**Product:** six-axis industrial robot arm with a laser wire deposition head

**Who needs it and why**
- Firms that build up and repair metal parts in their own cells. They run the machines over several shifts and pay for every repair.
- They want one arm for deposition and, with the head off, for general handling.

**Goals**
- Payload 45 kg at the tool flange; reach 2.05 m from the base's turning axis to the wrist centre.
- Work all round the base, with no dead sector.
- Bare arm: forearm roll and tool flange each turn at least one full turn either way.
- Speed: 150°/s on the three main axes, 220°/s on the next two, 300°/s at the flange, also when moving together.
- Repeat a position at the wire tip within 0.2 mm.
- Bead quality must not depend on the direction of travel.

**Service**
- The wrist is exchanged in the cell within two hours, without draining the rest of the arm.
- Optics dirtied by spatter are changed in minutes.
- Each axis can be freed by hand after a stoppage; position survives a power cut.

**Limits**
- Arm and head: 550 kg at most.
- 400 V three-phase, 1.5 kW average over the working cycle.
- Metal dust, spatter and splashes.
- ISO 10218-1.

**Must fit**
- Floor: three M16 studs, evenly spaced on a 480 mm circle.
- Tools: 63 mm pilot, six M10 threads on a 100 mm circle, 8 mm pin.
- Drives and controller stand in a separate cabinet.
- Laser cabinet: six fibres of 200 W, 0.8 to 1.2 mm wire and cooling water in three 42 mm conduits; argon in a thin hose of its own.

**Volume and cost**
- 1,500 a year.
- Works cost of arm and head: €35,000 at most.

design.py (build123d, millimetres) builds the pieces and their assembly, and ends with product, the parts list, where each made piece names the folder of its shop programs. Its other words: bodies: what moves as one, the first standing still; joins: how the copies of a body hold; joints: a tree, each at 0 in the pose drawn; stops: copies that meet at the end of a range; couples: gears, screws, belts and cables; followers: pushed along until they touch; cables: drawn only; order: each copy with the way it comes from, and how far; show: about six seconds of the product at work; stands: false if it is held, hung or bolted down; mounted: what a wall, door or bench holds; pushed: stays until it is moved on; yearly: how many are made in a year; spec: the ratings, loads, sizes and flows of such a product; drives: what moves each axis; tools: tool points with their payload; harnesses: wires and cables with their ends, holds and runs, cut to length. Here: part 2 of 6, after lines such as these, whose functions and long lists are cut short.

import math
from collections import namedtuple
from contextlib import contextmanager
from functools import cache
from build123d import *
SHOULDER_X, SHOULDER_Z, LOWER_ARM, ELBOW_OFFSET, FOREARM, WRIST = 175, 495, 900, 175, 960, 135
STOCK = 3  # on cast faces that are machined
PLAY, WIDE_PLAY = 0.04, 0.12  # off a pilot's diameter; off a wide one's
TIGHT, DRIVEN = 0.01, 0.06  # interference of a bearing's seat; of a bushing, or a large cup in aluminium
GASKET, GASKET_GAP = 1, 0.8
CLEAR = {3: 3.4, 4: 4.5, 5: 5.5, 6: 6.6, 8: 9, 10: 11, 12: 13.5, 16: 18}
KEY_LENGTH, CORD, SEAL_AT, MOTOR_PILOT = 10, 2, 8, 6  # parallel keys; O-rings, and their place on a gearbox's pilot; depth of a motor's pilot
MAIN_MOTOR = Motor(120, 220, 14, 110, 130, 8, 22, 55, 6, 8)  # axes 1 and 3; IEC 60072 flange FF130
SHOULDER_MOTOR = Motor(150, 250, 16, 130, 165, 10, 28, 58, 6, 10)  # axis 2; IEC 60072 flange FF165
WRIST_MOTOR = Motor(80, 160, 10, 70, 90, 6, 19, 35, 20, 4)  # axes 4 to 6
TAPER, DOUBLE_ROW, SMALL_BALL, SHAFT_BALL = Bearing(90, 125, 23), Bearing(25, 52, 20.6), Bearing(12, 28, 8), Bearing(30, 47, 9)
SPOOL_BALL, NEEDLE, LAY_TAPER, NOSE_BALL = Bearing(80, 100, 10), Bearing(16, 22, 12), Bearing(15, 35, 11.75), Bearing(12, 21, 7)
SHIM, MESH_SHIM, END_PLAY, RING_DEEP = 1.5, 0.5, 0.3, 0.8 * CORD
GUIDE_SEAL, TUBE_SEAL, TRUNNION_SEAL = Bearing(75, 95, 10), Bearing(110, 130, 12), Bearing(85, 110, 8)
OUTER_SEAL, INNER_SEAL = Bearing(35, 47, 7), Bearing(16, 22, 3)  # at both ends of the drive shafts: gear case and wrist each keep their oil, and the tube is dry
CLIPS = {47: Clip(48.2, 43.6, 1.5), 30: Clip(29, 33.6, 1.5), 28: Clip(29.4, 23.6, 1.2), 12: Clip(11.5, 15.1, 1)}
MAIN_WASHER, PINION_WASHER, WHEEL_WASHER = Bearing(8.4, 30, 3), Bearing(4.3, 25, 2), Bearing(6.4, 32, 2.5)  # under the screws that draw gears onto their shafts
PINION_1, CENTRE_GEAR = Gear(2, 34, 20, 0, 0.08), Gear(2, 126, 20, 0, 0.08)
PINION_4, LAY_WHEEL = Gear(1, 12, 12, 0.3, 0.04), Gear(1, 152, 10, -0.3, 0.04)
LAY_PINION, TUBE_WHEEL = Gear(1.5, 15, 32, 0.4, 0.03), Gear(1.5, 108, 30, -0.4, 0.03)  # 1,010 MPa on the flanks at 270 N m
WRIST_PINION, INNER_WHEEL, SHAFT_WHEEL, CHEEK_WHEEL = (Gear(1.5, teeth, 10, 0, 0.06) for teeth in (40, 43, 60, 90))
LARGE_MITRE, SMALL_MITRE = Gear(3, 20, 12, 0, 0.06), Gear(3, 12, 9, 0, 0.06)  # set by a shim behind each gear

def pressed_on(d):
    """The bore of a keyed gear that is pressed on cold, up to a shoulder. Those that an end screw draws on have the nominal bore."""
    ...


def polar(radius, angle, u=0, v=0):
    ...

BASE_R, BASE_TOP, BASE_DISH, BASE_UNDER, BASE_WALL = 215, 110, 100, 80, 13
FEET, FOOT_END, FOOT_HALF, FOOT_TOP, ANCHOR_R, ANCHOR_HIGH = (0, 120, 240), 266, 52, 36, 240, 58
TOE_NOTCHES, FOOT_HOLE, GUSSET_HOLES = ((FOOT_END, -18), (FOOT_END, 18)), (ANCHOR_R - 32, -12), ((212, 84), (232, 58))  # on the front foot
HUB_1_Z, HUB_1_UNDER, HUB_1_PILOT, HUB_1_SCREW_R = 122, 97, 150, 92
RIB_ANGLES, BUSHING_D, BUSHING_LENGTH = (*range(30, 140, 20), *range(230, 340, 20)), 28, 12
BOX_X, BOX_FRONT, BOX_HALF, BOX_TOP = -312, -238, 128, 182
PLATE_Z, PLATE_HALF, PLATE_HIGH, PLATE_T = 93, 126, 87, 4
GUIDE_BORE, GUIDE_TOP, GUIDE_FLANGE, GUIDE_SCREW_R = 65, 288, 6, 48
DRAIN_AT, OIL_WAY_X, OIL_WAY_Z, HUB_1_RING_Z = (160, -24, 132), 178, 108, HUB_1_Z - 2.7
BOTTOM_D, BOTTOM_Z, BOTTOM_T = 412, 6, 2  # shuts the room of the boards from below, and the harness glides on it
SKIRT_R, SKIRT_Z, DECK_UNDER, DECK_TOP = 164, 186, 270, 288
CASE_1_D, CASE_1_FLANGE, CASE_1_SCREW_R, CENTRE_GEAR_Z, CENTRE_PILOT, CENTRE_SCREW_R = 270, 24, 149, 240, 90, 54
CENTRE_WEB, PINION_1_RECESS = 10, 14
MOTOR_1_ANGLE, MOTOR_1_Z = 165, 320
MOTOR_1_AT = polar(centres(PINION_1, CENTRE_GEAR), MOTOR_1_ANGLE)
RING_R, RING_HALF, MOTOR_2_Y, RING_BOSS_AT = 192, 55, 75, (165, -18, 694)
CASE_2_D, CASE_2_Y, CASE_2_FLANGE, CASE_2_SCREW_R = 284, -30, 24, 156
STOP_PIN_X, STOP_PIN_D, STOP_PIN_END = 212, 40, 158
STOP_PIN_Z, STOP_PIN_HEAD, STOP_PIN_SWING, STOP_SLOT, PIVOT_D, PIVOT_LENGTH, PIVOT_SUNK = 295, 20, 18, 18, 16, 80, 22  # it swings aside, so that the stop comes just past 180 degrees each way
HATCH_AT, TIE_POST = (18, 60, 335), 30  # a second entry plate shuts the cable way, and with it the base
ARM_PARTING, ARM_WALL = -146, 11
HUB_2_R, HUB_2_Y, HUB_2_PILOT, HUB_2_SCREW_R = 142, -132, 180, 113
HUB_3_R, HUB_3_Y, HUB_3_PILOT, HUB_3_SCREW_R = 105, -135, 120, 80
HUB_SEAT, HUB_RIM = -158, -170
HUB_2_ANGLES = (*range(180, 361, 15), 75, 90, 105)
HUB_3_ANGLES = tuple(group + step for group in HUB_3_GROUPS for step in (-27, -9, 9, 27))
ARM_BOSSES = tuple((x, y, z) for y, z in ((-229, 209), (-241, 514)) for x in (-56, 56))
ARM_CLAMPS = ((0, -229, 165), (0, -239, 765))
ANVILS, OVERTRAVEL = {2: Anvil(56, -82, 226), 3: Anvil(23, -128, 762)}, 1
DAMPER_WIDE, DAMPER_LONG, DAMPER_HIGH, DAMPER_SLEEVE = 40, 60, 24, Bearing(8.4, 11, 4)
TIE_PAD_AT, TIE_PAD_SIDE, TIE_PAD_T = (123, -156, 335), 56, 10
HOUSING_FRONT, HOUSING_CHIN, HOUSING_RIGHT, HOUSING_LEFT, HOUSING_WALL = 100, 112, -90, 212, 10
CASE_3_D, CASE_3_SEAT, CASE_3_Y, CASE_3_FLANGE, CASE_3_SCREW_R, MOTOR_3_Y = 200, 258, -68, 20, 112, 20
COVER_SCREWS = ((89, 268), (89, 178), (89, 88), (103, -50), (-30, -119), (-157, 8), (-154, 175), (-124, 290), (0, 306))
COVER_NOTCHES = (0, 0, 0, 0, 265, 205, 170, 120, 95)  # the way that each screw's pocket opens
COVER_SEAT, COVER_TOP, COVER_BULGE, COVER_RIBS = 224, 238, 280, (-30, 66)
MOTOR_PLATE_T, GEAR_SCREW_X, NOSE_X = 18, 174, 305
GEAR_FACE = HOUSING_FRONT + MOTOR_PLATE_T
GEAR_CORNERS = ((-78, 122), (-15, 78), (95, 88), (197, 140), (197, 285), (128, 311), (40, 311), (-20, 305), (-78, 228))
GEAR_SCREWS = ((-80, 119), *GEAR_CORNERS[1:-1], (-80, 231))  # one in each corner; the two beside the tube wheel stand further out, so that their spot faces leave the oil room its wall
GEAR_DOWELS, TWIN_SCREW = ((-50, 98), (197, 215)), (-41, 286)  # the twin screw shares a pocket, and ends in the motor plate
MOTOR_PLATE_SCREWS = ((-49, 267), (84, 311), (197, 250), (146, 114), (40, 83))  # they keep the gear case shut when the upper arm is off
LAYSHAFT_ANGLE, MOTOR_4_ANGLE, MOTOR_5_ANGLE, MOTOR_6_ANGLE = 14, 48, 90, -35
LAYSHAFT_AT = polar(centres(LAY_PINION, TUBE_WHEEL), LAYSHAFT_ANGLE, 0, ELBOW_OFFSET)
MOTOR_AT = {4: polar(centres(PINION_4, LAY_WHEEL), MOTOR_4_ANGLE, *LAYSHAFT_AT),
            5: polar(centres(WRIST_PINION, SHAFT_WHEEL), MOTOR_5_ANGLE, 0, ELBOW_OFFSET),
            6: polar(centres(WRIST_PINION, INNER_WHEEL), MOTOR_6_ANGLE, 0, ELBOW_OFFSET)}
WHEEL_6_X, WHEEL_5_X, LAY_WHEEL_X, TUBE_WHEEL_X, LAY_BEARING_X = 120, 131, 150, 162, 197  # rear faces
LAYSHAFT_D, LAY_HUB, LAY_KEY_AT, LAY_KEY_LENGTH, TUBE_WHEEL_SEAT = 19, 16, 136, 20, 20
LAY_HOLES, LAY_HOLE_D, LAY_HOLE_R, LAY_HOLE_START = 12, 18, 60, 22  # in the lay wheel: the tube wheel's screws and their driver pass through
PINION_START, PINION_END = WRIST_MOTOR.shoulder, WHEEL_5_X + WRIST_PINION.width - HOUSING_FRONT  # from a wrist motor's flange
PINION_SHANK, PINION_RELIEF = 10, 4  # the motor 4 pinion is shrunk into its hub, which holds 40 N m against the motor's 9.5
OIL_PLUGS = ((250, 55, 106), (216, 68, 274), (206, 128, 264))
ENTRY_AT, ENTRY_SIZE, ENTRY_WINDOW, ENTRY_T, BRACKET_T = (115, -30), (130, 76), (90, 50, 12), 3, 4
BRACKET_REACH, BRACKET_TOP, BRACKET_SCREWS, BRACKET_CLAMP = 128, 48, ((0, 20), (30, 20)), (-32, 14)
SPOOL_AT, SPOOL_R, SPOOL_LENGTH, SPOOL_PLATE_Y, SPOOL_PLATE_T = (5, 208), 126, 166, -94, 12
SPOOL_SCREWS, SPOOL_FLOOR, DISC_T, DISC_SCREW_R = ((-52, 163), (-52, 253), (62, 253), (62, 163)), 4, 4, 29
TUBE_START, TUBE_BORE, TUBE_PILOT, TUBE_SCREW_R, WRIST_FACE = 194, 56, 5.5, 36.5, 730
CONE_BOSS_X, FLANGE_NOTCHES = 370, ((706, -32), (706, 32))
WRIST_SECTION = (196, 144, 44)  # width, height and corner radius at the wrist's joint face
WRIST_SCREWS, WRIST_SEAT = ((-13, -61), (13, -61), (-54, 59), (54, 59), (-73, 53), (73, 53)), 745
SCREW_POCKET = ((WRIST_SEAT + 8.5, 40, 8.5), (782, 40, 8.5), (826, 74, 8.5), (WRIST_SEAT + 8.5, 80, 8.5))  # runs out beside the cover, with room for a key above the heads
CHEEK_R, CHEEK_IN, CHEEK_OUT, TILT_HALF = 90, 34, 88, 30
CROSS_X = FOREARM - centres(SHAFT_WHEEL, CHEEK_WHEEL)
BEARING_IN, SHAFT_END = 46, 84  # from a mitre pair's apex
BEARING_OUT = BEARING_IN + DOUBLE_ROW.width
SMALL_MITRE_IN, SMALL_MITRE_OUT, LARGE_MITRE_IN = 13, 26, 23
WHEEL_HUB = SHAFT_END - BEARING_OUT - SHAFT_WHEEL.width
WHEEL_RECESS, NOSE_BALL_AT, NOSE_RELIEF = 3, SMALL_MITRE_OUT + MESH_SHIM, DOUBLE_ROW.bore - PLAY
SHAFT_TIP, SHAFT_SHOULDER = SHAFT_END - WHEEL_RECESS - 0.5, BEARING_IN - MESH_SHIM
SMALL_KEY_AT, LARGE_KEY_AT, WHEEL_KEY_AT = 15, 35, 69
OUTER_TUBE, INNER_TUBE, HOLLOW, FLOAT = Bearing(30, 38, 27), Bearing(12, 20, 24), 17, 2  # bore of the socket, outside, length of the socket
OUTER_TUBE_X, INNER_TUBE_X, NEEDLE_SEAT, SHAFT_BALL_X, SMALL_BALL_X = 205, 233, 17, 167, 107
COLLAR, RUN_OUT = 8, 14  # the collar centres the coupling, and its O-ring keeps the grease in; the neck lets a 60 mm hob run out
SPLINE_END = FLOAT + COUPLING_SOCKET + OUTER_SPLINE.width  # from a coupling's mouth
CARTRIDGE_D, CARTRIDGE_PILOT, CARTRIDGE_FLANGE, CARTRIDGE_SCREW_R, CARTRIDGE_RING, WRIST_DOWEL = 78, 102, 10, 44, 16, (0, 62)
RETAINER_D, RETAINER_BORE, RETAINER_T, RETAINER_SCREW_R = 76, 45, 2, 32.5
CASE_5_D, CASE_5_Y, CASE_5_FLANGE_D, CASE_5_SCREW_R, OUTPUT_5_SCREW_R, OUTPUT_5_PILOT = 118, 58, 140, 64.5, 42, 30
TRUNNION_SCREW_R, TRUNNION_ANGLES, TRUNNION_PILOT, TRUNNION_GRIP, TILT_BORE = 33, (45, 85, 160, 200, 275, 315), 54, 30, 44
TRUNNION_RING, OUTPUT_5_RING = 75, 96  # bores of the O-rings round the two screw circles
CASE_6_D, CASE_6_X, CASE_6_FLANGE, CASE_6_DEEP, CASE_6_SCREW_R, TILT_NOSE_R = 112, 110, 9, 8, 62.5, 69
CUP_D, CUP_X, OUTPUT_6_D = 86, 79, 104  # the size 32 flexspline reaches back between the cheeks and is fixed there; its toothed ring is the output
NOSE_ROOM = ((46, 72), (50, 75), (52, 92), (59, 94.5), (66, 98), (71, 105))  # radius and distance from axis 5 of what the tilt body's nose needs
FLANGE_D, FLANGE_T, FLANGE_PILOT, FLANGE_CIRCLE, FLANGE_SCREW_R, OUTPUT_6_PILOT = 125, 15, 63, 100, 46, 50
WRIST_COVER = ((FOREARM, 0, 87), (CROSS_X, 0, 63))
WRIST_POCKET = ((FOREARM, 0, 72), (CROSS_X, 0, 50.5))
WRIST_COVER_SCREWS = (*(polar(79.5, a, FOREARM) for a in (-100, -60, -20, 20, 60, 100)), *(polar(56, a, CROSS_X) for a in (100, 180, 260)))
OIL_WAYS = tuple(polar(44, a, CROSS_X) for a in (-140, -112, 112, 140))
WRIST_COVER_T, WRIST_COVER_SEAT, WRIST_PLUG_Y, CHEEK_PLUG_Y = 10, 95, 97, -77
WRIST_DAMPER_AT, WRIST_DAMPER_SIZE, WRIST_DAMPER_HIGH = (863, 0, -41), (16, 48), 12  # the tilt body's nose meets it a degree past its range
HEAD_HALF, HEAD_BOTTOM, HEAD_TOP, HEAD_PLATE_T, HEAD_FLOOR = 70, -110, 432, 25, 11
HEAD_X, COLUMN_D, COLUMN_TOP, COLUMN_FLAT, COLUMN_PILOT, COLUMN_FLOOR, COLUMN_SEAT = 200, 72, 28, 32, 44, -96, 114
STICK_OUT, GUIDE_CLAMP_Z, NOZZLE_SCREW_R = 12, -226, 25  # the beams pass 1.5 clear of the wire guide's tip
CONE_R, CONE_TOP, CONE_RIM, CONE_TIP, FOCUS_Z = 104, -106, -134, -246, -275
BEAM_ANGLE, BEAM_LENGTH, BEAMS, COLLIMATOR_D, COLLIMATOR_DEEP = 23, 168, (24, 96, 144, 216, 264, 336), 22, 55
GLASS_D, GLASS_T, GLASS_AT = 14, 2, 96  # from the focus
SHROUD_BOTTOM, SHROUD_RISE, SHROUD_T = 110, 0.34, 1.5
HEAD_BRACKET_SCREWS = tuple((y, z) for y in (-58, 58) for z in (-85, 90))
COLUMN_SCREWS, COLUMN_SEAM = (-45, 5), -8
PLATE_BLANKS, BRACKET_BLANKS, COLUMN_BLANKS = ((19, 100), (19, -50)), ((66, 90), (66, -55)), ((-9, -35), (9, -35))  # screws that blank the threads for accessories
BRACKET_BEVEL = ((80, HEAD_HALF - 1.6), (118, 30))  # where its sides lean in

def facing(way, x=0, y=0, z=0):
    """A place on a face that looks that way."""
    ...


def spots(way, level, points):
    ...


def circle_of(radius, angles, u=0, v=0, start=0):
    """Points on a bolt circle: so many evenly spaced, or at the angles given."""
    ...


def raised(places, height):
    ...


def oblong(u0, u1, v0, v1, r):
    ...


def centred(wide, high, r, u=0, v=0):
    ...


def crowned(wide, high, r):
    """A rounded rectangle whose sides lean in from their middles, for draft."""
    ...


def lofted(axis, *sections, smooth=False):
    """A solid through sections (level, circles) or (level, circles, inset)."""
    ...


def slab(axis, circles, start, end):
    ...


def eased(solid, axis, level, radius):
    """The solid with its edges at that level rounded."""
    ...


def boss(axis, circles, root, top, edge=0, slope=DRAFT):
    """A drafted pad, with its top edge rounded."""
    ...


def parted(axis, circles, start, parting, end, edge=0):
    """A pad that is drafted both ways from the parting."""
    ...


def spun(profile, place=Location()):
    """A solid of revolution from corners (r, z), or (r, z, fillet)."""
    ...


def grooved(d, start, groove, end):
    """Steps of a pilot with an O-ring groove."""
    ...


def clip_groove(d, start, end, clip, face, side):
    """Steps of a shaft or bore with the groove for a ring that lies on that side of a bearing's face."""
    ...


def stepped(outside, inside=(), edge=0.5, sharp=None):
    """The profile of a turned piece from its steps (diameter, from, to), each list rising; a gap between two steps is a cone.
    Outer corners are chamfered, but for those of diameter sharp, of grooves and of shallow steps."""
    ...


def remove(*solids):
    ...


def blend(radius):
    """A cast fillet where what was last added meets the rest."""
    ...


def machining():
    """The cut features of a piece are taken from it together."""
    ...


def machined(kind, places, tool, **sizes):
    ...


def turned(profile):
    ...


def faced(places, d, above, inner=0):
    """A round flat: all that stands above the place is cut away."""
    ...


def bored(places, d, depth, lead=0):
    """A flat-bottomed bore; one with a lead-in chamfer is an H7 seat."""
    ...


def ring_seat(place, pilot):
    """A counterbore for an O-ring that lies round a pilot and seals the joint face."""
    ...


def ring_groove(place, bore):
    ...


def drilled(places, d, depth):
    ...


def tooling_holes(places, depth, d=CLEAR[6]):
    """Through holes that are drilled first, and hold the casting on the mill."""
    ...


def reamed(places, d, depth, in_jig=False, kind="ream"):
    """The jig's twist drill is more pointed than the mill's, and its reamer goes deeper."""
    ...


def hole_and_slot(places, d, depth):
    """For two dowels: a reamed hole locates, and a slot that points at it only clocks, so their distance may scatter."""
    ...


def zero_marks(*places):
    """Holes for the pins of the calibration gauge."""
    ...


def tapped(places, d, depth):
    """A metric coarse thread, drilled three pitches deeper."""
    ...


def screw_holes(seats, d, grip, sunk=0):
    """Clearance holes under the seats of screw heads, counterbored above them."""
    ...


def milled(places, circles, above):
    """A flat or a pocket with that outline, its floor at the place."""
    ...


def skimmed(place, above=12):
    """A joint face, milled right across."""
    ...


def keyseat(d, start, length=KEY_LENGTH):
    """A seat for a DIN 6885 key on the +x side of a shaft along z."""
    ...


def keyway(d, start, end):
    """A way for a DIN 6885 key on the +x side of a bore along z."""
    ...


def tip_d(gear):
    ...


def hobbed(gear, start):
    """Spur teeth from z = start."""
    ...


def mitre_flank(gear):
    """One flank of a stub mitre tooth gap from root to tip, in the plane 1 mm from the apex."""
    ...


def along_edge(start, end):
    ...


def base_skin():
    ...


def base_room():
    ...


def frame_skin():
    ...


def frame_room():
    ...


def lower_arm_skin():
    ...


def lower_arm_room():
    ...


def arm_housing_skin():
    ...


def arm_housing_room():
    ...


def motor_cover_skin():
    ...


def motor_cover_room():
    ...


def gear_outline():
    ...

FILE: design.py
@cache
def gear_housing_skin():
    def spread(y, z, share):
        return y * share, ELBOW_OFFSET + (z - ELBOW_OFFSET) * share

    def brow(share):
        return tuple((*spread(*p, share), 14) for p in GEAR_CORNERS)

    with BuildPart() as skin:
        add(lofted("x", (GEAR_FACE - STOCK, gear_outline()), (176, gear_outline(), 1.6), (186, brow(0.94)), (250, brow(0.3))))
        add(spun([(0, 170), (90, 170), (88, 258, 60), (78, NOSE_X + STOCK), (0, NOSE_X + STOCK)], facing("+x", z=ELBOW_OFFSET) * Rot(0, 0, -90)))
        blend(8)
        add([boss("x", ((y, z, 16),), 170, x + 2, 2) for x, y, z in OIL_PLUGS])
        blend(4)
        remove(*(boss("x", ((*p, 14.5), (*spread(*p, 1.2), 17)), 230, GEAR_SCREW_X + 1.5, 3) for p in (*GEAR_SCREWS[2:-1], TWIN_SCREW)))  # open pockets round the screw heads
        remove(*(boss("x", ((*spread(*p, 1.08), 8), (*spread(*p, 1.25), 10)), 230, GEAR_SCREW_X + 1.5, 3) for p in (*GEAR_SCREWS[:2], GEAR_SCREWS[-1])))
    return skin.part


def gear_room_outline():
    return ((0, ELBOW_OFFSET, 85), (85, 125, 20), (168, 162, 16), (168, 268, 16), (76, 219, 79), (*MOTOR_AT[5], 37))


@cache
def gear_housing_room():
    vault = ((128, 152, 12), (166, 165, 12), (166, 264, 12), (122, 276, 12))
    with BuildPart() as room:
        add(boss("x", gear_room_outline(), GEAR_FACE - 10, 169, 3))
        add(lofted("x", (160, vault), (182, vault, 1), (208, ((126, 172, 6), (132, 174, 6), (132, 226, 6), (124, 228, 6)))))
        add(spun([(0, 160), (84.6, 160), (84, TUBE_START - STOCK), (59, TUBE_START - STOCK), (59, 226), (74, 234, 6), (73, 254, 6), (59, 263), (59, NOSE_X + 20), (0, NOSE_X + 20)], facing("+x", z=ELBOW_OFFSET)))
    return room.part


@cache
def forearm_tube_skin():
    with BuildPart() as skin:
        add(spun([(0, TUBE_START - STOCK), (48, TUBE_START - STOCK), (48, 286), (58, 290), (58, 301), (77.5, 304), (76, 322, 15), (66, 352, 30), (53, 372, 40), (49, 672, 25), (62, 700), (0, 700)], facing("+x") * Rot(0, 0, 90)))
        add(eased(lofted("x", (690, crowned(112, 104, 44)), (704, crowned(*WRIST_SECTION)), (WRIST_FACE + STOCK, crowned(*WRIST_SECTION))), "x", 704, 8))
        add([boss("y", oblong(392, 660, -26, 26, 14), side * 30, side * 53, 3, 0.2) for side in (-1, 1)])  # name panels
        blend(4)
        add([boss("y", ((CONE_BOSS_X, 0, 17),), side * 44, side * 68, 3, 0.1) for side in (-1, 1)])
    return skin.part


@cache
def forearm_tube_room():
    return spun([(0, TUBE_START - 30), (25, TUBE_START - 30), (25, 226, 8), (32, 238, 8), (32, 304, 8), (60, 326, 12), (45, 369, 40), (41, 676, 20), (46, 696, 10), (46, WRIST_FACE + 30), (0, WRIST_FACE + 30)], facing("+x"))


@cache
def wrist_housing_skin():
    side = CHEEK_OUT + STOCK
    with BuildPart() as skin:
        add(lofted("x", (WRIST_FACE - STOCK, crowned(*WRIST_SECTION)), (752, crowned(*WRIST_SECTION)), (815, crowned(2 * side + 5, 135, 14)), (935, crowned(2 * side + 5, 154, 8))))
        add(spun([(0, -side), (CHEEK_R - 2, -side), (CHEEK_R, -58, 60), (CHEEK_R - 6, -25), (CHEEK_R - 6, 25), (CHEEK_R, 58, 60), (CHEEK_R - 2, side), (0, side)], facing("+y", FOREARM) * Rot(0, 0, 180)))
        gap, flare = (oblong(FOREARM - deep, FOREARM + 150, -CHEEK_IN, CHEEK_IN, 8) for deep in (68, 116))
        remove(lofted("z", (-100, flare, -2), (0, gap), (100, flare, -2)))
        for way in (-1, 1):
            remove(boss("z", oblong(WRIST_SEAT - 3, 910, -44, 44, 18), way * 100, way * 47, 4, 0.2))  # valley between the cheeks
            remove(spun([(0, NOSE_ROOM[0][1]), *NOSE_ROOM, (75, 190), (0, 190)], Pos(FOREARM, 0, 0) * Rot(0, way * 126, 0) * facing("+x") * Rot(0, 0, way * 90)))  # scoop for the tilt body's nose
        sweep = [(x - 0.4, r + 0.4) for r, x in NOSE_ROOM]
        track = Face(Wire.make_polygon([(x, side * y, 0) for side in (1, -1) for x, y in sweep[::side]]))
        remove(Pos(FOREARM, 0, 0) * Rot(0, -126, 0) * Solid.revolve(track, 252, Axis.Y))
        x, _, z = WRIST_DAMPER_AT
        remove(boss("z", centred(*(size + 3 for size in WRIST_DAMPER_SIZE), 7.5, x), z - 30, z))
        add(boss("z", oblong(x - 32, x - 8.5, -14, 14, 4), z + 3, z - 7, 2))  # backs the damper
    return skin.part


@cache
def wrist_housing_room():
    with BuildPart() as room:
        add(slab("x", ((0, 0, CARTRIDGE_D / 2 - 3),), WRIST_FACE - 30, 812))
        add(eased(eased(slab("y", ((CROSS_X, 0, 34), (812, 24, 10), (812, -24, 10)), -38, 38), "y", -38, 3), "y", 38, 3))
        add([slab("y", ((CROSS_X, 0, 20),), -80, 80), slab("y", ((FOREARM, 0, 52),), -80, 80)])
        add([slab("y", WRIST_POCKET, side * (BEARING_OUT + STOCK), side * 110) for side in (-1, 1)])
    return room.part


@cache
def left_wrist_cover_skin():
    y = CHEEK_OUT + GASKET_GAP
    with BuildPart() as skin:
        add(boss("y", WRIST_COVER, y - 2, y + WRIST_COVER_T, 4))
        add(spun([(0, y + 5), (73, y + 5), (62, y + 17, 12), (30, y + 19, 3), (28, y + 23, 2), (0, y + 23)], facing("+y", FOREARM)))
        blend(4)
        add(boss("y", ((CROSS_X, 0, 30),), y + 5, y + 17, 4, 0.4))
        blend(4)
        add(boss("y", ((FOREARM + 42, 0, 9), (FOREARM + 70, 0, 9)), y + 5, y + 22, 3, 0.1))
    return skin.part


@cache
def right_wrist_cover_skin():
    y = CHEEK_OUT + GASKET_GAP
    top = y + WRIST_COVER_T
    with BuildPart() as skin:
        add(boss("y", WRIST_COVER, 2 - y, -top, 3))
        remove(spun([(21, top + 1), (24, top - 3), (62, top - 3), (66, top + 1)], facing("-y", FOREARM)))
    return skin.part


@cache
def tilt_body_skin():
    with BuildPart() as skin:
        add(parted("y", ((0, 0, 58), (92, -36, 8), (92, 36, 8)), -TILT_HALF - 2, 0, TILT_HALF + 2))
        add(spun([(0, CUP_X - 7), *((r - 2, x + 1.5) for r, x in NOSE_ROOM), (TILT_NOSE_R, CASE_6_X + STOCK), (0, CASE_6_X + STOCK)], facing("+x") * Rot(0, 0, 90)))
    return skin.part


@cache
def tilt_body_room():
    return spun([(0, -16), (19, -16, 8), (19, CUP_X + 3), (40, CUP_X + 3, 4), (40, CASE_6_X + 10), (0, CASE_6_X + 10)], facing("+x"))


@cache
def head_bracket_skin():
    back = oblong(-HEAD_HALF, HEAD_HALF, HEAD_BOTTOM - 4, SHROUD_BOTTOM - 2, 14)
    (x0, y0), (x1, y1) = BRACKET_BEVEL
    with BuildPart() as skin:
        add(eased(lofted("x", (HEAD_PLATE_T - STOCK, back), (x0, back, HEAD_HALF - y0), (x1, oblong(-y1, y1, -104, SHROUD_BOTTOM - 5, 12))), "x", x1, 4))
        add(boss("x", oblong(-20, 20, -60, 20, 8), 105, HEAD_X - COLUMN_FLAT + 2))
        blend(8)
    return skin.part


@cache
def head_bracket_room():
    back = oblong(-48, 48, HEAD_BOTTOM + 2, SHROUD_BOTTOM - 8, 12)
    return eased(lofted("x", (HEAD_PLATE_T - 8, back), (92, back, 2.5), (112, oblong(-26, 26, -98, SHROUD_BOTTOM - 12, 10))), "x", 112, 4)


# ================================================================ screw patterns, each in its link's frame
def motor_screws(motor, place):
    return [place * Pos(*p) for p in circle_of(motor.circle / 2, 4, start=45)]


ANCHORS = spots("+z", FOOT_TOP, circle_of(ANCHOR_R, FEET))
BUSHINGS = spots("-z", 0, circle_of(ANCHOR_R, FEET[1:]))
HUB_1_SEATS = spots("-z", HUB_1_UNDER, circle_of(HUB_1_SCREW_R, 12))
RIB_HOLES = spots("+z", BASE_TOP - 1, circle_of(150, RIB_ANGLES))  # for extra stops; sealed by set screws
GUIDE_HOLES = spots("-z", HUB_1_UNDER, circle_of(GUIDE_SCREW_R, 4, start=45))
BASE_TIES = spots("-z", BASE_UNDER + 8, ((-140, 20), (-140, -20)))
BOTTOM_SCREWS = circle_of(184, [foot + side for foot in FEET for side in (-11, 11)])
EARTH = facing("-z", -135, 62, BASE_UNDER + 2)
PLATE_SCREWS = tuple((y, z) for y in (-117, 117) for z in (-50, 60)) + tuple((y, z) for y in (-45, 45) for z in (-80, 79))
PLATE_HOLES = spots("-x", BOX_X, [(y, PLATE_Z + z) for y, z in PLATE_SCREWS])
DRAIN, DRAIN_RISER, OIL_WAY = facing("+x", *DRAIN_AT), facing("+z", DRAIN_AT[0] - 15, DRAIN_AT[1], DRAIN_AT[2] + 14), facing("+x", OIL_WAY_X, DRAIN_AT[1], OIL_WAY_Z)
CASE_1_HOLES = spots("-z", SKIRT_Z, circle_of(CASE_1_SCREW_R, 16, start=11.25))
CENTRE_HOLES = spots("+z", CENTRE_GEAR_Z, circle_of(CENTRE_SCREW_R, 6))
MOTOR_1 = facing("+z", *MOTOR_1_AT, MOTOR_1_Z) * Rot(0, 0, 90)
MOTOR_2 = facing("+y", SHOULDER_X, MOTOR_2_Y, SHOULDER_Z) * Rot(0, 0, 180)
MOTOR_3 = facing("+y", y=MOTOR_3_Y) * Rot(0, 0, -90)
WRIST_MOTORS = {n: facing("-x", HOUSING_FRONT, *MOTOR_AT[n]) * Rot(0, 0, turn) for n, turn in ((4, 90), (5, 0), (6, 0))}
CASE_2_HOLES = spots("-y", CASE_2_Y, circle_of(CASE_2_SCREW_R, 16, start=11.25))
STOP_PIN, PIVOT = facing("-z", STOP_PIN_X, 0, STOP_PIN_Z), facing("+x", STOP_PIN_X + PIVOT_LENGTH / 2 + PIVOT_SUNK, 0, STOP_PIN_Z)
HATCH = facing("+y", *HATCH_AT) * Rot(0, 0, 180)
FRAME_TIES = spots("+z", DECK_TOP - 2, ((0, 112), (36, 108)))
FRAME_CLAMPS = [Rot(0, 0, angle) * facing("+x", SKIRT_R, 0, z) * Rot(0, 0, rise) for angle, z, rise in ((112.5, 232, -22), (225, 217, 12), (281, 246, 22))]
RING_BOSS, SKIRT_BLANKS = facing("+z", *RING_BOSS_AT), [Rot(0, 0, 298) * facing("+x", SKIRT_R, 0, z) for z in (204, 222)]  # threads for accessories, blanked by screws
FRAME_PLUGS = [facing("+z", 0, -105, DECK_TOP - 3), *spots("+y", RING_HALF - 1, circle_of(118, (90, 270), SHOULDER_X, SHOULDER_Z))]
HUB_2_SEATS = spots("-y", HUB_SEAT, circle_of(HUB_2_SCREW_R, HUB_2_ANGLES))
HUB_3_SEATS = spots("-y", HUB_SEAT, circle_of(HUB_3_SCREW_R, HUB_3_ANGLES))
ARM_CLAMP_SEATS = [facing("-y", *p) * Rot(0, 0, 90) for p in ARM_CLAMPS]
DAMPER_SEATS = [facing(way, side * half, y, z) for half, y, z in ANVILS.values() for way, side in (("-x", -1), ("+x", 1))]
TIE_PAD = facing("+x", *TIE_PAD_AT)
CASE_3_HOLES = spots("-y", CASE_3_Y, circle_of(CASE_3_SCREW_R, 12, start=15))
CASE_3_PLUGS = [Rot(0, -a, 0) * facing("+x", 120, CASE_3_Y - CASE_3_FLANGE / 2) for a in (150, 270)]  # with the forearm level, one fills and shows the level and one drains
COVER_HOLES = spots("+y", HOUSING_LEFT, COVER_SCREWS)
ENTRY_SCREWS = tuple((a * (ENTRY_SIZE[0] / 2 - 9), b * (ENTRY_SIZE[1] / 2 - 9)) for a in (-1, 1) for b in (-1, 1))
ENTRY = facing("+x", HOUSING_CHIN, *ENTRY_AT)
BRACKET_HOLES = spots("+x", HOUSING_CHIN, BRACKET_SCREWS)
TUBE_SCREWS = circle_of(TUBE_SCREW_R, 8, start=LAYSHAFT_ANGLE + 22.5)  # six lie beside the lay wheel, and two under its holes
TUBE_HOLES = spots("-x", TUBE_START, TUBE_SCREWS)
RETAINER_SCREWS = circle_of(RETAINER_SCREW_R, 3)
CROSS_SEATS = {side: facing(way, CROSS_X, side * BEARING_OUT) * Rot(0, 0, 60) for side, way in ((-1, "-y"), (1, "+y"))}
CASE_5_HOLES = spots("-y", -CASE_5_Y, circle_of(CASE_5_SCREW_R, 8, start=22.5))
OUTPUT_5_HOLES = spots("-y", -TILT_HALF, circle_of(OUTPUT_5_SCREW_R, range(45, 360, 45)))
TRUNNION_HOLES = spots("+y", TILT_HALF, circle_of(TRUNNION_SCREW_R, TRUNNION_ANGLES))
WRIST_DAMPER, CHEEK_PLUG = facing("-z", *WRIST_DAMPER_AT), facing("+x", FOREARM + CHEEK_R - 3, CHEEK_PLUG_Y)
CARTRIDGE_SCREWS = circle_of(CARTRIDGE_SCREW_R, 2)
CASE_6_HOLES = spots("+x", CASE_6_X, circle_of(CASE_6_SCREW_R, 8, start=22.5))
FLANGE_SCREWS, TOOL_SCREWS = circle_of(FLANGE_SCREW_R, 6, start=15), circle_of(FLANGE_CIRCLE / 2, 6)
FLANGE_DOWEL = polar(FLANGE_CIRCLE / 2, 90)
# Zero marks of each axis, on the link that carries it and on the one that turns: at zero they are parallel, and a two-pin gauge enters both
ZERO = {1: (facing("-y", 0, 2 - BASE_R, 66), facing("-y", 0, -SKIRT_R, SKIRT_Z + 10)),
        2: (facing("+x", SHOULDER_X + RING_R - 1, -36, SHOULDER_Z), facing("+x", HUB_2_R, ARM_PARTING + 6)),
        3: (facing("-x", -HUB_3_R, ARM_PARTING - 6, LOWER_ARM), facing("-x", -123, CASE_3_Y + 10)),
        4: (facing("+z", NOSE_X - 7, 0, ELBOW_OFFSET + 80), facing("+z", NOSE_X + 8, 0, 77)),
        5: (facing("+z", FOREARM, -70, CHEEK_R - 1), facing("+z", 0, 8, 58)),
        6: (facing("-z", CASE_6_X + CASE_6_FLANGE / 2, 0, -TILT_NOSE_R), facing("-y", 0, -FLANGE_D / 2, -FLANGE_T / 2))}
DRAWERS = [Rot(0, 0, a) for a in (0, 120, 240)]
GLASSES = [Pos(0, 0, FOCUS_Z) * Rot(0, 0, side * BEAMS[0]) * Rot(0, BEAM_ANGLE, 0) * Pos(0, 0, GLASS_AT) for side in (-1, 1)]
COLLIMATORS = [Pos(0, 0, FOCUS_Z) * Rot(0, 0, a) * Rot(0, BEAM_ANGLE, 0) * Pos(0, 0, BEAM_LENGTH) for a in BEAMS]
GAS_PORTS = [Rot(0, 0, 240) * facing("+x", COLUMN_D / 2, 0, z) for z in (-76, -89)]
NOZZLE_SCREWS, GUIDE_CLAMP, DISC_SCREWS = circle_of(NOZZLE_SCREW_R, 3, start=60), facing("-x", -15, 0, GUIDE_CLAMP_Z), circle_of(DISC_SCREW_R, 6)
BEVEL_BLANKS = [Pos(0, 0, z) * along_edge(*((x, side * y) for x, y in BRACKET_BEVEL)) * facing(looks, 18) for looks, side in (("-y", -1), ("+y", 1)) for _, z in BRACKET_BLANKS]
COLLIMATOR_SCREWS = ((-15, 15), (-15, -15))
CONE_SCREWS, FEEDER_SCREWS, MANIFOLD_SCREWS = circle_of(13, 3, start=60), circle_of(27.5, 3), circle_of(12, 2)


def at_shoulder(places):
    return [Pos(SHOULDER_X, 0, SHOULDER_Z) * place for place in places]


def at_elbow(places):
    return [Pos(0, 0, LOWER_ARM) * place for place in places]


# ================================================================ castings
def make_base():
    with BuildPart() as part, machining():
        add(base_skin())
        remove(base_room())
        skimmed(facing("-z"))
        bored(facing("-z"), BOTTOM_D + 1, BOTTOM_Z)
        tapped(spots("-z", BOTTOM_Z, BOTTOM_SCREWS), 5, 10)
        faced(facing("-z", z=HUB_1_UNDER), 206, 8)
        ring_seat(facing("-z", z=HUB_1_UNDER), GUIDE_SEAL.bore)
        bored(facing("-z", z=HUB_1_UNDER + RING_DEEP), GUIDE_SEAL.bore, 8, 0.5)
        bored(BUSHINGS, BUSHING_D, BUSHING_LENGTH, 0.5)
        screw_holes(HUB_1_SEATS, 12, HUB_1_Z + STOCK - HUB_1_UNDER)
        faced(BASE_TIES + [EARTH], 32, 10)
        tapped(GUIDE_HOLES, 5, 12)
        tapped(BASE_TIES + [EARTH], 5, 8)
        faced(facing("+z", z=HUB_1_Z), 232, 6)
        bored(facing("+z", z=HUB_1_Z), HUB_1_PILOT, 6, 1)
        bored(facing("+z", z=HUB_1_Z - 6), GUIDE_SEAL.bore + 10, HUB_1_Z - OIL_WAY_Z - 0.5)  # sump round the cable guide
        faced(ANCHORS, 42, 6)
        screw_holes(ANCHORS, 16, FOOT_TOP)
        tooling_holes(raised(RIB_HOLES, 7), 40, 6.8)
        tapped(RIB_HOLES, 8, 16)
        faced(facing("+z", *FOOT_HOLE, FOOT_TOP), 20, 6)
        bored(facing("+z", *FOOT_HOLE, FOOT_TOP), 16, 18)
        drilled(spots("+y", FOOT_HALF, GUSSET_HOLES), 6, 14)
        milled(spots("-z", 10, TOE_NOTCHES), centred(20, 16, 6.5), 10)
        zero_marks(ZERO[1][0])
        skimmed(facing("-x", BOX_X))
        tapped(PLATE_HOLES, 6, 15)
        tapped(DRAIN, 12, 12)
        tapped(raised([OIL_WAY], 2), 12, 17)
        drilled(OIL_WAY, 10.3, 144)
        drilled(DRAIN_RISER, 5, 38)
        tapped(DRAIN_RISER, 6, 12)
    return part.part


def make_frame():
    shoulder = facing("-y", SHOULDER_X, CASE_2_Y, SHOULDER_Z)
    with BuildPart() as part, machining():
        add(frame_skin())
        remove(frame_room())
        faced(facing("-z", z=SKIRT_Z), 2 * SKIRT_R + 6, 6)
        bored(facing("-z", z=SKIRT_Z), CASE_1_D, 40, 1)
        faced(facing("-z", z=DECK_UNDER + 1), GUIDE_SEAL.outside + 8, 3)
        bored(facing("-z", z=DECK_UNDER + 1), GUIDE_SEAL.outside, GUIDE_SEAL.width, 1)
        bored(facing("-z", z=DECK_UNDER + 1), GUIDE_SEAL.bore + 3, 24)
        tapped(CASE_1_HOLES, 10, 20)
        milled(STOP_PIN * Pos(0, 0, -STOP_PIN_HEAD - 7), tuple((0, y, STOP_PIN_D / 2 + 0.5) for y in (-STOP_SLOT, STOP_SLOT)), 84)
        reamed(PIVOT, PIVOT_D, PIVOT_LENGTH + PIVOT_SUNK, in_jig=True)
        faced(shoulder, 346, 30)
        bored(shoulder, CASE_2_D, 48, 1)
        tapped(at_shoulder(CASE_2_HOLES), 12, 25)
        faced(MOTOR_2, 240, 6)
        milled(MOTOR_1, centred(150, 128, 11), 8)
        for motor, place in ((MAIN_MOTOR, MOTOR_1), (SHOULDER_MOTOR, MOTOR_2)):
            bored(place, motor.pilot, MOTOR_PILOT + 1, 1)
            tapped(motor_screws(motor, place), motor.screw, 2 * motor.screw + 3)
        milled(HATCH, centred(ENTRY_SIZE[0] + 14, ENTRY_SIZE[1] + 10, 11, 0, 3), STOCK + 1)
        tapped([HATCH * Pos(*p) for p in ENTRY_SCREWS], 6, 15)
        faced(FRAME_PLUGS, 22, 8)
        tapped(FRAME_PLUGS, 12, 23)
        faced(FRAME_TIES, 32, 8)
        tapped(FRAME_TIES, 5, 8)
        tooling_holes(spots("+y", RING_HALF, ((45, 635), (-25, 430), (268, 332), (-22, 550))), 2 * RING_HALF + 1, 8)
        tooling_holes(spots("+z", DECK_TOP, circle_of(142, (45, 247.5, 292.5, 315))), DECK_TOP - SKIRT_Z + 6, 8)
        faced(RING_BOSS, 22, 3)
        tapped(RING_BOSS, 8, 19)
        tapped(FRAME_CLAMPS, 8, 16)
        tapped(SKIRT_BLANKS, 5, 11)
        zero_marks(ZERO[1][1], ZERO[2][0])
    return part.part


def make_lower_arm():
    with BuildPart() as part, machining():
        add(lower_arm_skin())
        remove(lower_arm_room())
        for z, y, r, pilot in ((0, HUB_2_Y, HUB_2_R, HUB_2_PILOT), (LOWER_ARM, HUB_3_Y, HUB_3_R, HUB_3_PILOT)):
            faced(facing("+y", 0, y, z), 2 * r + 8, 6)
            bored(facing("+y", 0, y, z), pilot, 6, 1)
        screw_holes(HUB_2_SEATS + at_elbow(HUB_3_SEATS), 12, HUB_2_Y - HUB_SEAT, 4)
        bored([facing("-y", 0, -228, -62), facing("-y", 0, -220, LOWER_ARM + 48)], 18, 24)  # lifting holes
        bosses = [facing("-y", *p) for p in ARM_BOSSES]
        clamped = [(0, 660), *((x, z) for x, _, z in ARM_BOSSES[2:]), (-45, 690), (0, 285), (0, 390)]
        tooling_holes(spots("-y", -245, clamped[:4]) + spots("+y", -78, clamped[1:]), 85, 6.8)
        tapped(bosses, 8, 16)
        milled(ARM_CLAMP_SEATS, centred(42, 66, 11), 4)
        for half, y, z in ANVILS.values():
            milled([facing("+y", side * (half + 40), y - DAMPER_WIDE / 2 - 1, z) for side in (-1, 1)], centred(80, DAMPER_LONG + 16, 8.5), DAMPER_WIDE + 3)
        for side in (-1, 1):  # the elbow's lugs come round the hub
            milled(facing("+y", 0, ANVILS[3].y - DAMPER_WIDE / 2 - 0.5, LOWER_ARM), tuple((side * x, v, 8.5) for x, v in ((108, 50), (112, 110), (70, 110))[::side]), 32)
        milled(facing("+y", y=ARM_PARTING - 1), oblong(-34, 34, HUB_2_R - 2, HUB_2_R + 24, 11), 20)  # where the gate was
        tapped(DAMPER_SEATS, 8, 20)
        tapped(ARM_CLAMP_SEATS, 8, 20)
        tapped(TIE_PAD, 6, 20)
        zero_marks(ZERO[2][1], ZERO[3][0])
    return part.part

def make_arm_housing():
    with BuildPart() as part, machining():
        add(arm_housing_skin())
        remove(arm_housing_room())
        skimmed(facing("+y", y=HOUSING_LEFT))
        milled(facing("+x", HOUSING_CHIN), oblong(-19, 290, -170, 150, 41), 12)
        milled(facing("+x", HOUSING_FRONT), oblong(-170, 290, 58, 420, 41), HOUSING_CHIN - HOUSING_FRONT)
        faced(facing("-y", y=CASE_3_Y), CASE_3_SEAT, 30)
        bored(facing("-y", y=CASE_3_Y), CASE_3_D, 50, 1)
        tapped(CASE_3_HOLES, 10, 23)
        faced(spots("-y", SPOOL_PLATE_Y, SPOOL_SCREWS), 26, 4)
        tapped(spots("-y", SPOOL_PLATE_Y, SPOOL_SCREWS), 8, 27)
        tooling_holes(spots("-y", SPOOL_PLATE_Y - 2, SPOOL_SCREWS), 30)
        bored(spots("+x", HOUSING_FRONT, GEAR_SCREWS), CLEAR[8], 2)
        tapped(spots("+x", HOUSING_FRONT, GEAR_SCREWS), 8, 23)
        hole_and_slot(spots("+x", HOUSING_FRONT, GEAR_DOWELS), 8, 12)
        tapped(COVER_HOLES + BRACKET_HOLES + [ENTRY * Pos(*p) for p in ENTRY_SCREWS], 6, 15)
        zero_marks(ZERO[3][1])
    return part.part


def make_motor_cover():
    with BuildPart() as part, machining():
        add(motor_cover_skin())
        remove(motor_cover_room())
        skimmed(facing("-y", y=HOUSING_LEFT + GASKET_GAP))
        milled([seat * Rot(0, 0, -a) for seat, a in zip(spots("+y", COVER_SEAT, COVER_SCREWS), COVER_NOTCHES)], ((0, 0, 9), (14, 0, 9)), COVER_BULGE - COVER_SEAT)
        screw_holes(spots("+y", COVER_SEAT, COVER_SCREWS), 6, COVER_SEAT - HOUSING_LEFT)
    return part.part


def make_gear_housing():
    rear, nose, layshaft = facing("-x", TUBE_START, 0, ELBOW_OFFSET), facing("+x", NOSE_X, 0, ELBOW_OFFSET), facing("-x", LAY_BEARING_X, *LAYSHAFT_AT)
    plugs = [facing("+x", *p) for p in OIL_PLUGS]
    with BuildPart() as part, machining():
        add(gear_housing_skin())
        remove(gear_housing_room())
        skimmed(facing("-x", GEAR_FACE))
        faced(rear * Pos(0, 0, -2), 165, 8)
        bored(rear * Pos(0, 0, -2), TAPER.outside - DRIVEN, TAPER.width - 2, 1)
        faced(layshaft, LAY_TAPER.outside + 4, 30)
        bored(layshaft, LAY_TAPER.outside - 3 * TIGHT, LAY_TAPER.width + MESH_SHIM, 0.5)
        bored(layshaft, 24, LAY_TAPER.width + 2)
        tapped(spots("-x", GEAR_FACE, MOTOR_PLATE_SCREWS), 6, 16)
        hole_and_slot(spots("-x", GEAR_FACE, GEAR_DOWELS), 8, 12)
        faced(nose, 164, 6)
        bored(nose, TUBE_SEAL.outside, TUBE_SEAL.width, 1)
        bored(nose * Pos(0, 0, -TUBE_SEAL.width), TAPER.outside - DRIVEN, TAPER.width, 1)
        faced(spots("+x", GEAR_SCREW_X, (*GEAR_SCREWS, TWIN_SCREW)), 18, NOSE_X - GEAR_SCREW_X)
        tooling_holes(spots("-x", GEAR_FACE - STOCK, (*GEAR_SCREWS, TWIN_SCREW)), 90, CLEAR[8])
        tooling_holes(raised(plugs, 24), 110, 8)
        faced(plugs, 22, 56)
        tapped(plugs, 12, 27)
        drilled(plugs[0], 10, 84)
        drilled(plugs[1], 10, 50)
        zero_marks(ZERO[4][0])
    return part.part


def make_forearm_tube():
    shoulder, front = NOSE_X - TUBE_SEAL.width, facing("+x", WRIST_FACE)
    journal = [(TUBE_BORE / 2, TUBE_START + 6), (TUBE_BORE / 2, TUBE_START + 0.5), (TUBE_BORE / 2 + 0.5, TUBE_START), (TAPER.bore / 2 - 1, TUBE_START), ((TAPER.bore + TIGHT) / 2, TUBE_START + 1),
               ((TAPER.bore + TIGHT) / 2, shoulder), (TAPER.bore / 2 + 5, shoulder), (TAPER.bore / 2 + 5, shoulder + 1), (TUBE_SEAL.bore / 2 - 1, shoulder + 1), (TUBE_SEAL.bore / 2, shoulder + 3), (TUBE_SEAL.bore / 2, NOSE_X + 1), (82, NOSE_X + 1)]
    with BuildPart() as part, machining():
        add(forearm_tube_skin())
        remove(forearm_tube_room())
        machined("journal", facing("+x"), spun([(0, TUBE_START + 6), *journal, (82, TUBE_START - 10), (0, TUBE_START - 10)]), profile=journal)
        skimmed(front)
        ring_seat(front, CARTRIDGE_PILOT)
        bored(front * Pos(0, 0, -RING_DEEP), CARTRIDGE_PILOT, CARTRIDGE_FLANGE - 1, 0.5)
        tapped(spots("+x", WRIST_FACE, WRIST_SCREWS), 10, 18)
        reamed(facing("+x", WRIST_FACE, *WRIST_DOWEL), 8, 11)
        ring_seat(facing("-x", TUBE_START), TUBE_BORE)
        tapped(TUBE_HOLES, 8, 18)
        milled(spots("-z", 5 - WRIST_SECTION[1] / 2, FLANGE_NOTCHES), centred(32, 16, 4.5), 6)
        zero_marks(ZERO[4][1])
    return part.part


def make_wrist_housing():
    rear = facing("-x", WRIST_FACE)
    with BuildPart() as part, machining():
        add(wrist_housing_skin())
        remove(wrist_housing_room())
        skimmed(rear)
        bored(rear, CARTRIDGE_D, 78, 1)
        screw_holes(spots("-x", WRIST_FACE, WRIST_SCREWS), 10, WRIST_SEAT - WRIST_FACE)
        reamed(facing("-x", WRIST_FACE, *WRIST_DOWEL), 8, 11)
        tapped(spots("-x", WRIST_FACE, CARTRIDGE_SCREWS), 4, 9)
        faced(spots("+x", WRIST_SEAT, WRIST_SCREWS[:2]), 25, 20)
        for side, way in ((-1, "-y"), (1, "+y")):
            tooling_holes(spots(way, side * (BEARING_OUT + STOCK), OIL_WAYS), BEARING_OUT + 4)
            milled(facing(way, y=side * 45), tuple((x, -side * z, r) for x, z, r in SCREW_POCKET[::-side]), 55)
            milled(facing(way, y=side * CHEEK_OUT), oblong(780, 1070, -105, 105, 11), 12)
            faced(CROSS_SEATS[side], RETAINER_D + 1, 4)
            bored(CROSS_SEATS[side], DOUBLE_ROW.outside, DOUBLE_ROW.width, 0.5)
            bored(CROSS_SEATS[side], RETAINER_BORE, 31)
            tapped([CROSS_SEATS[side] * Pos(*p) for p in RETAINER_SCREWS] + spots(way, side * CHEEK_OUT, WRIST_COVER_SCREWS), 4, 11)
        faced(facing("-y", FOREARM, -CASE_5_Y), CASE_5_FLANGE_D + 2, 12)
        bored(facing("-y", FOREARM, -CASE_5_Y), CASE_5_D, CASE_5_Y - CHEEK_IN + 1, 1)
        tapped([Pos(FOREARM, 0, 0) * hole for hole in CASE_5_HOLES], 5, 14)
        faced(facing("+y", FOREARM, BEARING_OUT), TAPER.outside + 8, 4)
        bored(facing("+y", FOREARM, BEARING_OUT), TAPER.outside - DRIVEN, TAPER.width, 1)
        bored(facing("+y", FOREARM, BEARING_OUT - TAPER.width), TRUNNION_SEAL.outside, 11, 0.5)
        faced(CHEEK_PLUG, 18, 4)
        tapped(CHEEK_PLUG, 12, 20)
        zero_marks(ZERO[5][0])
    return part.part


def wrist_cover(skin, side):
    inner, outer = ("+y", "-y")[::-side]
    with BuildPart() as part, machining():
        add(skin)
        skimmed(facing(inner, y=side * (CHEEK_OUT + GASKET_GAP)) * Pos(FOREARM, 0, 0))
        screw_holes(spots(outer, side * WRIST_COVER_SEAT, WRIST_COVER_SCREWS), 4, 6, 8)
        faced(facing(outer, CROSS_X, side * WRIST_PLUG_Y), 22, 10)
        tapped(facing(outer, CROSS_X, side * WRIST_PLUG_Y), 12, 12)
        if side < 0:
            drilled(facing(outer, FOREARM, -CHEEK_OUT - GASKET_GAP - WRIST_COVER_T), 5, 4)
    return part.part


def make_right_wrist_cover():
    return wrist_cover(right_wrist_cover_skin(), -1)


def make_left_wrist_cover():
    return wrist_cover(left_wrist_cover_skin(), 1)


def make_tilt_body():
    nose, left, right = facing("+x", CASE_6_X), facing("+y", y=TILT_HALF), facing("-y", y=-TILT_HALF)
    with BuildPart() as part, machining():
        add(tilt_body_skin())
        remove(tilt_body_room())
        skimmed(nose)
        bored(nose, CASE_6_D, CASE_6_DEEP + 0.5, 0.5)
        bored(nose, CUP_D + 1, CASE_6_X - CUP_X + 0.5)
        bored(facing("+x", CUP_X - 0.5), DOUBLE_ROW.outside, CUP_X - 0.5 - BEARING_IN, 0.5)
        bored(nose, TILT_BORE, CASE_6_X - 14)
        tapped(CASE_6_HOLES, 4, 9)
        milled([left, right], centred(2 * NOSE_ROOM[0][1], 144, 11), 5)
        bored(left, TRUNNION_PILOT, 4.5, 0.5)
        bored(left, TILT_BORE + 1, TILT_HALF + 23)
        tapped(TRUNNION_HOLES, 6, 12)
        ring_groove(left, TRUNNION_RING)
        bored(right, OUTPUT_5_PILOT, 3, 0.5)
        tapped(OUTPUT_5_HOLES, 8, 16)
        ring_groove(right, OUTPUT_5_RING)
        zero_marks(ZERO[5][1])
    return part.part


def make_head_bracket():
    nose = HEAD_X - COLUMN_FLAT
    with BuildPart() as part, machining():
        add(head_bracket_skin())
        remove(head_bracket_room())
        skimmed(facing("-x", HEAD_PLATE_T))
        skimmed(facing("+x", nose))
        tapped(spots("-x", HEAD_PLATE_T, HEAD_BRACKET_SCREWS), 6, 14)
        faced(spots("-x", COLUMN_SEAT, [(0, z) for z in COLUMN_SCREWS]), 22, 6)
        drilled(spots("+x", nose, [(0, z) for z in COLUMN_SCREWS]), CLEAR[8], nose - COLUMN_SEAT + 1)
        blanks = spots("-y", 2 - HEAD_HALF, BRACKET_BLANKS) + spots("+y", HEAD_HALF - 2, BRACKET_BLANKS)
        faced(blanks, 10, 3)
        tapped(blanks + BEVEL_BLANKS, 4, 8)
    return part.part


# ================================================================ gears and shafts
def spur_gear(gear, shaft, hub_d, hub, behind=0, recess=None, screwed=True, holes=None):
    """Teeth from z = 0, then a hub, which may also reach behind them; keyed. recess: diameter and depth of the room for an end screw's washer. holes: diameter and places, in the web."""
    steps = [(hub_d, -behind, 0)] * bool(behind) + [(tip_d(gear), 0, gear.width)] + [(hub_d, gear.width, gear.width + hub)] * bool(hub)
    start, mouth = (recess[1], [(recess[0], 0, recess[1])]) if recess else (-behind, [])
    with BuildPart() as part, machining():
        turned(stepped(steps, [*mouth, (shaft if screwed else pressed_on(shaft), start, gear.width + hub)], sharp=tip_d(gear)))
        keyway(shaft, -behind, gear.width + hub)
        if holes:
            drilled(spots("+z", gear.width, holes[1]), holes[0], gear.width + 1)
        hobbed(gear, 0)
    return part.part


def make_motor_1_pinion():
    return spur_gear(PINION_1, MAIN_MOTOR.shaft, 40, MOTOR_1_Z - MAIN_MOTOR.shoulder - CENTRE_GEAR_Z - PINION_1.width, recess=(MAIN_WASHER.outside + 2, PINION_1_RECESS))


def make_wrist_pinion():
    return spur_gear(WRIST_PINION, WRIST_MOTOR.shaft, 30, PINION_END - PINION_START - WRIST_PINION.width)


def make_shaft_wheel():
    return spur_gear(SHAFT_WHEEL, DOUBLE_ROW.bore, 33, WHEEL_HUB, recess=(WHEEL_WASHER.outside + 2, WHEEL_RECESS))


def make_inner_shaft_wheel():
    return spur_gear(INNER_WHEEL, SMALL_BALL.bore, 24, 2, screwed=False)


def make_cheek_wheel():
    return spur_gear(CHEEK_WHEEL, DOUBLE_ROW.bore, 33, WHEEL_HUB, recess=(WHEEL_WASHER.outside + 2, WHEEL_RECESS))


def make_lay_wheel():
    return spur_gear(LAY_WHEEL, LAYSHAFT_D, 34, 1, LAY_HUB, screwed=False, holes=(LAY_HOLE_D, circle_of(LAY_HOLE_R, LAY_HOLES, start=LAY_HOLE_START)))


def make_centre_gear():
    with BuildPart() as part, machining():
        turned(stepped([(tip_d(CENTRE_GEAR), 0, CENTRE_GEAR.width)], [(CENTRE_PILOT, 0, CENTRE_WEB), (224, CENTRE_WEB, CENTRE_GEAR.width)], sharp=tip_d(CENTRE_GEAR)))
        screw_holes(spots("+z", CENTRE_WEB, circle_of(CENTRE_SCREW_R, 6)), 6, CENTRE_WEB)
        hobbed(CENTRE_GEAR, 0)
    return part.part


def make_tube_wheel():
    """Its boss preloads the taper bearings through a shim."""
    wide, boss_top = TUBE_WHEEL.width, TUBE_START - TUBE_WHEEL_X
    end, ball = boss_top + TUBE_PILOT, SHAFT_BALL_X - TUBE_WHEEL_X
    seal, shoulder = end - OUTER_SEAL.width, ball + SHAFT_BALL.width
    with BuildPart() as part, machining():
        turned(stepped([(tip_d(TUBE_WHEEL), 0, wide), (TAPER.bore + 10, wide, boss_top - SHIM), (TAPER.bore - 2, boss_top - SHIM, boss_top), (TUBE_BORE - PLAY, boss_top, end)],
                       [*clip_groove(SHAFT_BALL.outside - TIGHT, 0, shoulder, CLIPS[SHAFT_BALL.outside], ball, -1), (42, shoulder, seal), (OUTER_SEAL.outside, seal, end)], sharp=tip_d(TUBE_WHEEL)))
        screw_holes(spots("-z", TUBE_WHEEL_SEAT, TUBE_SCREWS), 8, boss_top - TUBE_WHEEL_SEAT, TUBE_WHEEL_SEAT)
        hobbed(TUBE_WHEEL, 0)
    return part.part


def make_layshaft():
    teeth_x, journal = TUBE_WHEEL_X - 1, LAY_TAPER.bore + TIGHT
    with BuildPart() as part, machining():
        turned(stepped([(journal, GEAR_FACE - LAY_TAPER.width, GEAR_FACE), (LAYSHAFT_D + TIGHT, GEAR_FACE, teeth_x), (tip_d(LAY_PINION), teeth_x, teeth_x + LAY_PINION.width),
                        (LAYSHAFT_D, teeth_x + LAY_PINION.width, LAY_BEARING_X), (journal, LAY_BEARING_X, LAY_BEARING_X + LAY_TAPER.width)], sharp=tip_d(LAY_PINION)))
        keyseat(LAYSHAFT_D, LAY_KEY_AT, LAY_KEY_LENGTH)
        hobbed(LAY_PINION, teeth_x)
    return part.part


def make_motor_4_hub():
    """z from the motor's flange; keyed to the motor's shaft. The keyway runs out into a relief."""
    nose, floor, shaft = LAY_WHEEL_X - 1 - HOUSING_FRONT, WRIST_MOTOR.reach + 2, WRIST_MOTOR.shaft
    relief = floor - PINION_RELIEF
    with BuildPart() as part, machining():
        turned(stepped([(32, PINION_START, floor + 4), (22, floor + 4, nose)], [(shaft, PINION_START, relief), (shaft + 6.5, relief, floor), (PINION_SHANK, floor, nose)]))
        keyway(shaft, PINION_START, relief + 1)
    return part.part


def make_motor_4_pinion():
    """z from the motor's flange. Its shank lies under the roots, so the hob runs right through; a screw through its middle draws it and its hub on."""
    start = LAY_WHEEL_X - 1 - HOUSING_FRONT
    tail, end = WRIST_MOTOR.reach + 2, start + PINION_4.width
    with BuildPart() as part, machining():
        turned(stepped([(PINION_SHANK + 3 * TIGHT, tail, start), (tip_d(PINION_4), start, end)], sharp=tip_d(PINION_4)))
        drilled(facing("+z", z=end), 4.3, end - tail + 1)
        hobbed(PINION_4, start)
    return part.part


def mitre_gear(gear, bore, front, hub_d, back):
    """A straight mitre gear with its apex at the origin and a tooth on +x."""
    pitch_r, rise = gear.module * gear.teeth / 2, gear.module * math.sqrt(0.5)
    tip_r, tip_z, rim = pitch_r + 0.8 * rise, pitch_r - 0.8 * rise, 1.6 * rise
    left, r = mitre_flank(gear), pressed_on(bore) / 2

    def gap_section(z):
        a, b = ([(x * z, side * y * z, z) for x, y in left] for side in (-1, 1))
        return Wire([Edge.make_line(*a[:2]), Edge.make_three_point_arc(*a[1:]), Edge.make_line(a[3], (1.6 * z, 0, z)), Edge.make_line((1.6 * z, 0, z), b[3]),
                     Edge.make_three_point_arc(*b[:0:-1]), Edge.make_line(b[1], b[0]), Edge.make_line(b[0], a[0])])

    with BuildPart() as part, machining():
        turned([(r + 0.5, front), (tip_r * front / tip_z, front), (tip_r, tip_z), (tip_r, pitch_r + rim), (hub_d / 2, pitch_r + rim), (hub_d / 2, back - 0.5),
                (hub_d / 2 - 0.5, back), (r + 0.5, back), (r, back - 0.5), (r, front + 0.5)])
        keyway(bore, front, back)
        gap = Solid.make_loft([gap_section(front - 1), gap_section(pitch_r + rim + 0.5)], ruled=True)
        machined("mitre", [Rot(0, 0, 360 * (k + 0.5) / gear.teeth) for k in range(gear.teeth)], gap, gear=gear, front=front, back=pitch_r + rim, tip_r=tip_r)
    return part.part


def make_large_mitre_gear():
    return mitre_gear(LARGE_MITRE, DOUBLE_ROW.bore, LARGE_MITRE_IN, 33, SHAFT_SHOULDER)


def make_small_mitre_gear():
    return mitre_gear(SMALL_MITRE, SMALL_BALL.bore, SMALL_MITRE_IN, 22, SMALL_MITRE_OUT)


def keyed_shaft(outside, keys, inside=(), end_screw=False):
    with BuildPart() as part, machining():
        turned(stepped(outside, inside))
        for d, start in keys:
            keyseat(d, start)
        if end_screw:
            tapped(facing("+z", z=SHAFT_TIP), 6, 12)
    return part.part


def make_bevel_shaft():
    return keyed_shaft([(SMALL_BALL.bore + TIGHT, SMALL_MITRE_IN, SMALL_MITRE_OUT), (30, SMALL_MITRE_OUT, SHAFT_SHOULDER), (DOUBLE_ROW.bore + TIGHT, SHAFT_SHOULDER, SHAFT_TIP)],
                       [(SMALL_BALL.bore, SMALL_KEY_AT), (DOUBLE_ROW.bore, WHEEL_KEY_AT)], end_screw=True)


def make_cross_shaft():
    """Its end screw clamps mitre gear, shim, bearing and wheel against its collar."""
    return keyed_shaft([(30, LARGE_MITRE_IN - 2.5, LARGE_MITRE_IN), (DOUBLE_ROW.bore + TIGHT, LARGE_MITRE_IN, SHAFT_TIP)], [(DOUBLE_ROW.bore, LARGE_KEY_AT), (DOUBLE_ROW.bore, WHEEL_KEY_AT)], end_screw=True)


def input_shaft(coupling, outside, key_at, inside=()):
    """Steps that end at the coupling's collar, then the neck and the spline; z runs back from the apex of the wrist's mitre gears."""
    spline, collar, end = coupling.spline, coupling.mouth + FLOAT, coupling.mouth + SPLINE_END
    tip, start = tip_d(spline), end - spline.width
    with BuildPart() as part, machining():
        turned(stepped([*outside, *grooved(coupling.bore - PLAY, collar, collar + COLLAR / 2, collar + COLLAR), (tip - 4.6 * spline.module, collar + COLLAR, start), (tip, start, end)], inside))
        keyseat(*key_at)
        hobbed(spline, start)
        remove(spun([(tip / 2 - 1, end + 0.5), (tip / 2 + 0.5, end - 1), (tip / 2 + 0.5, end + 0.5)]))
    return part.part
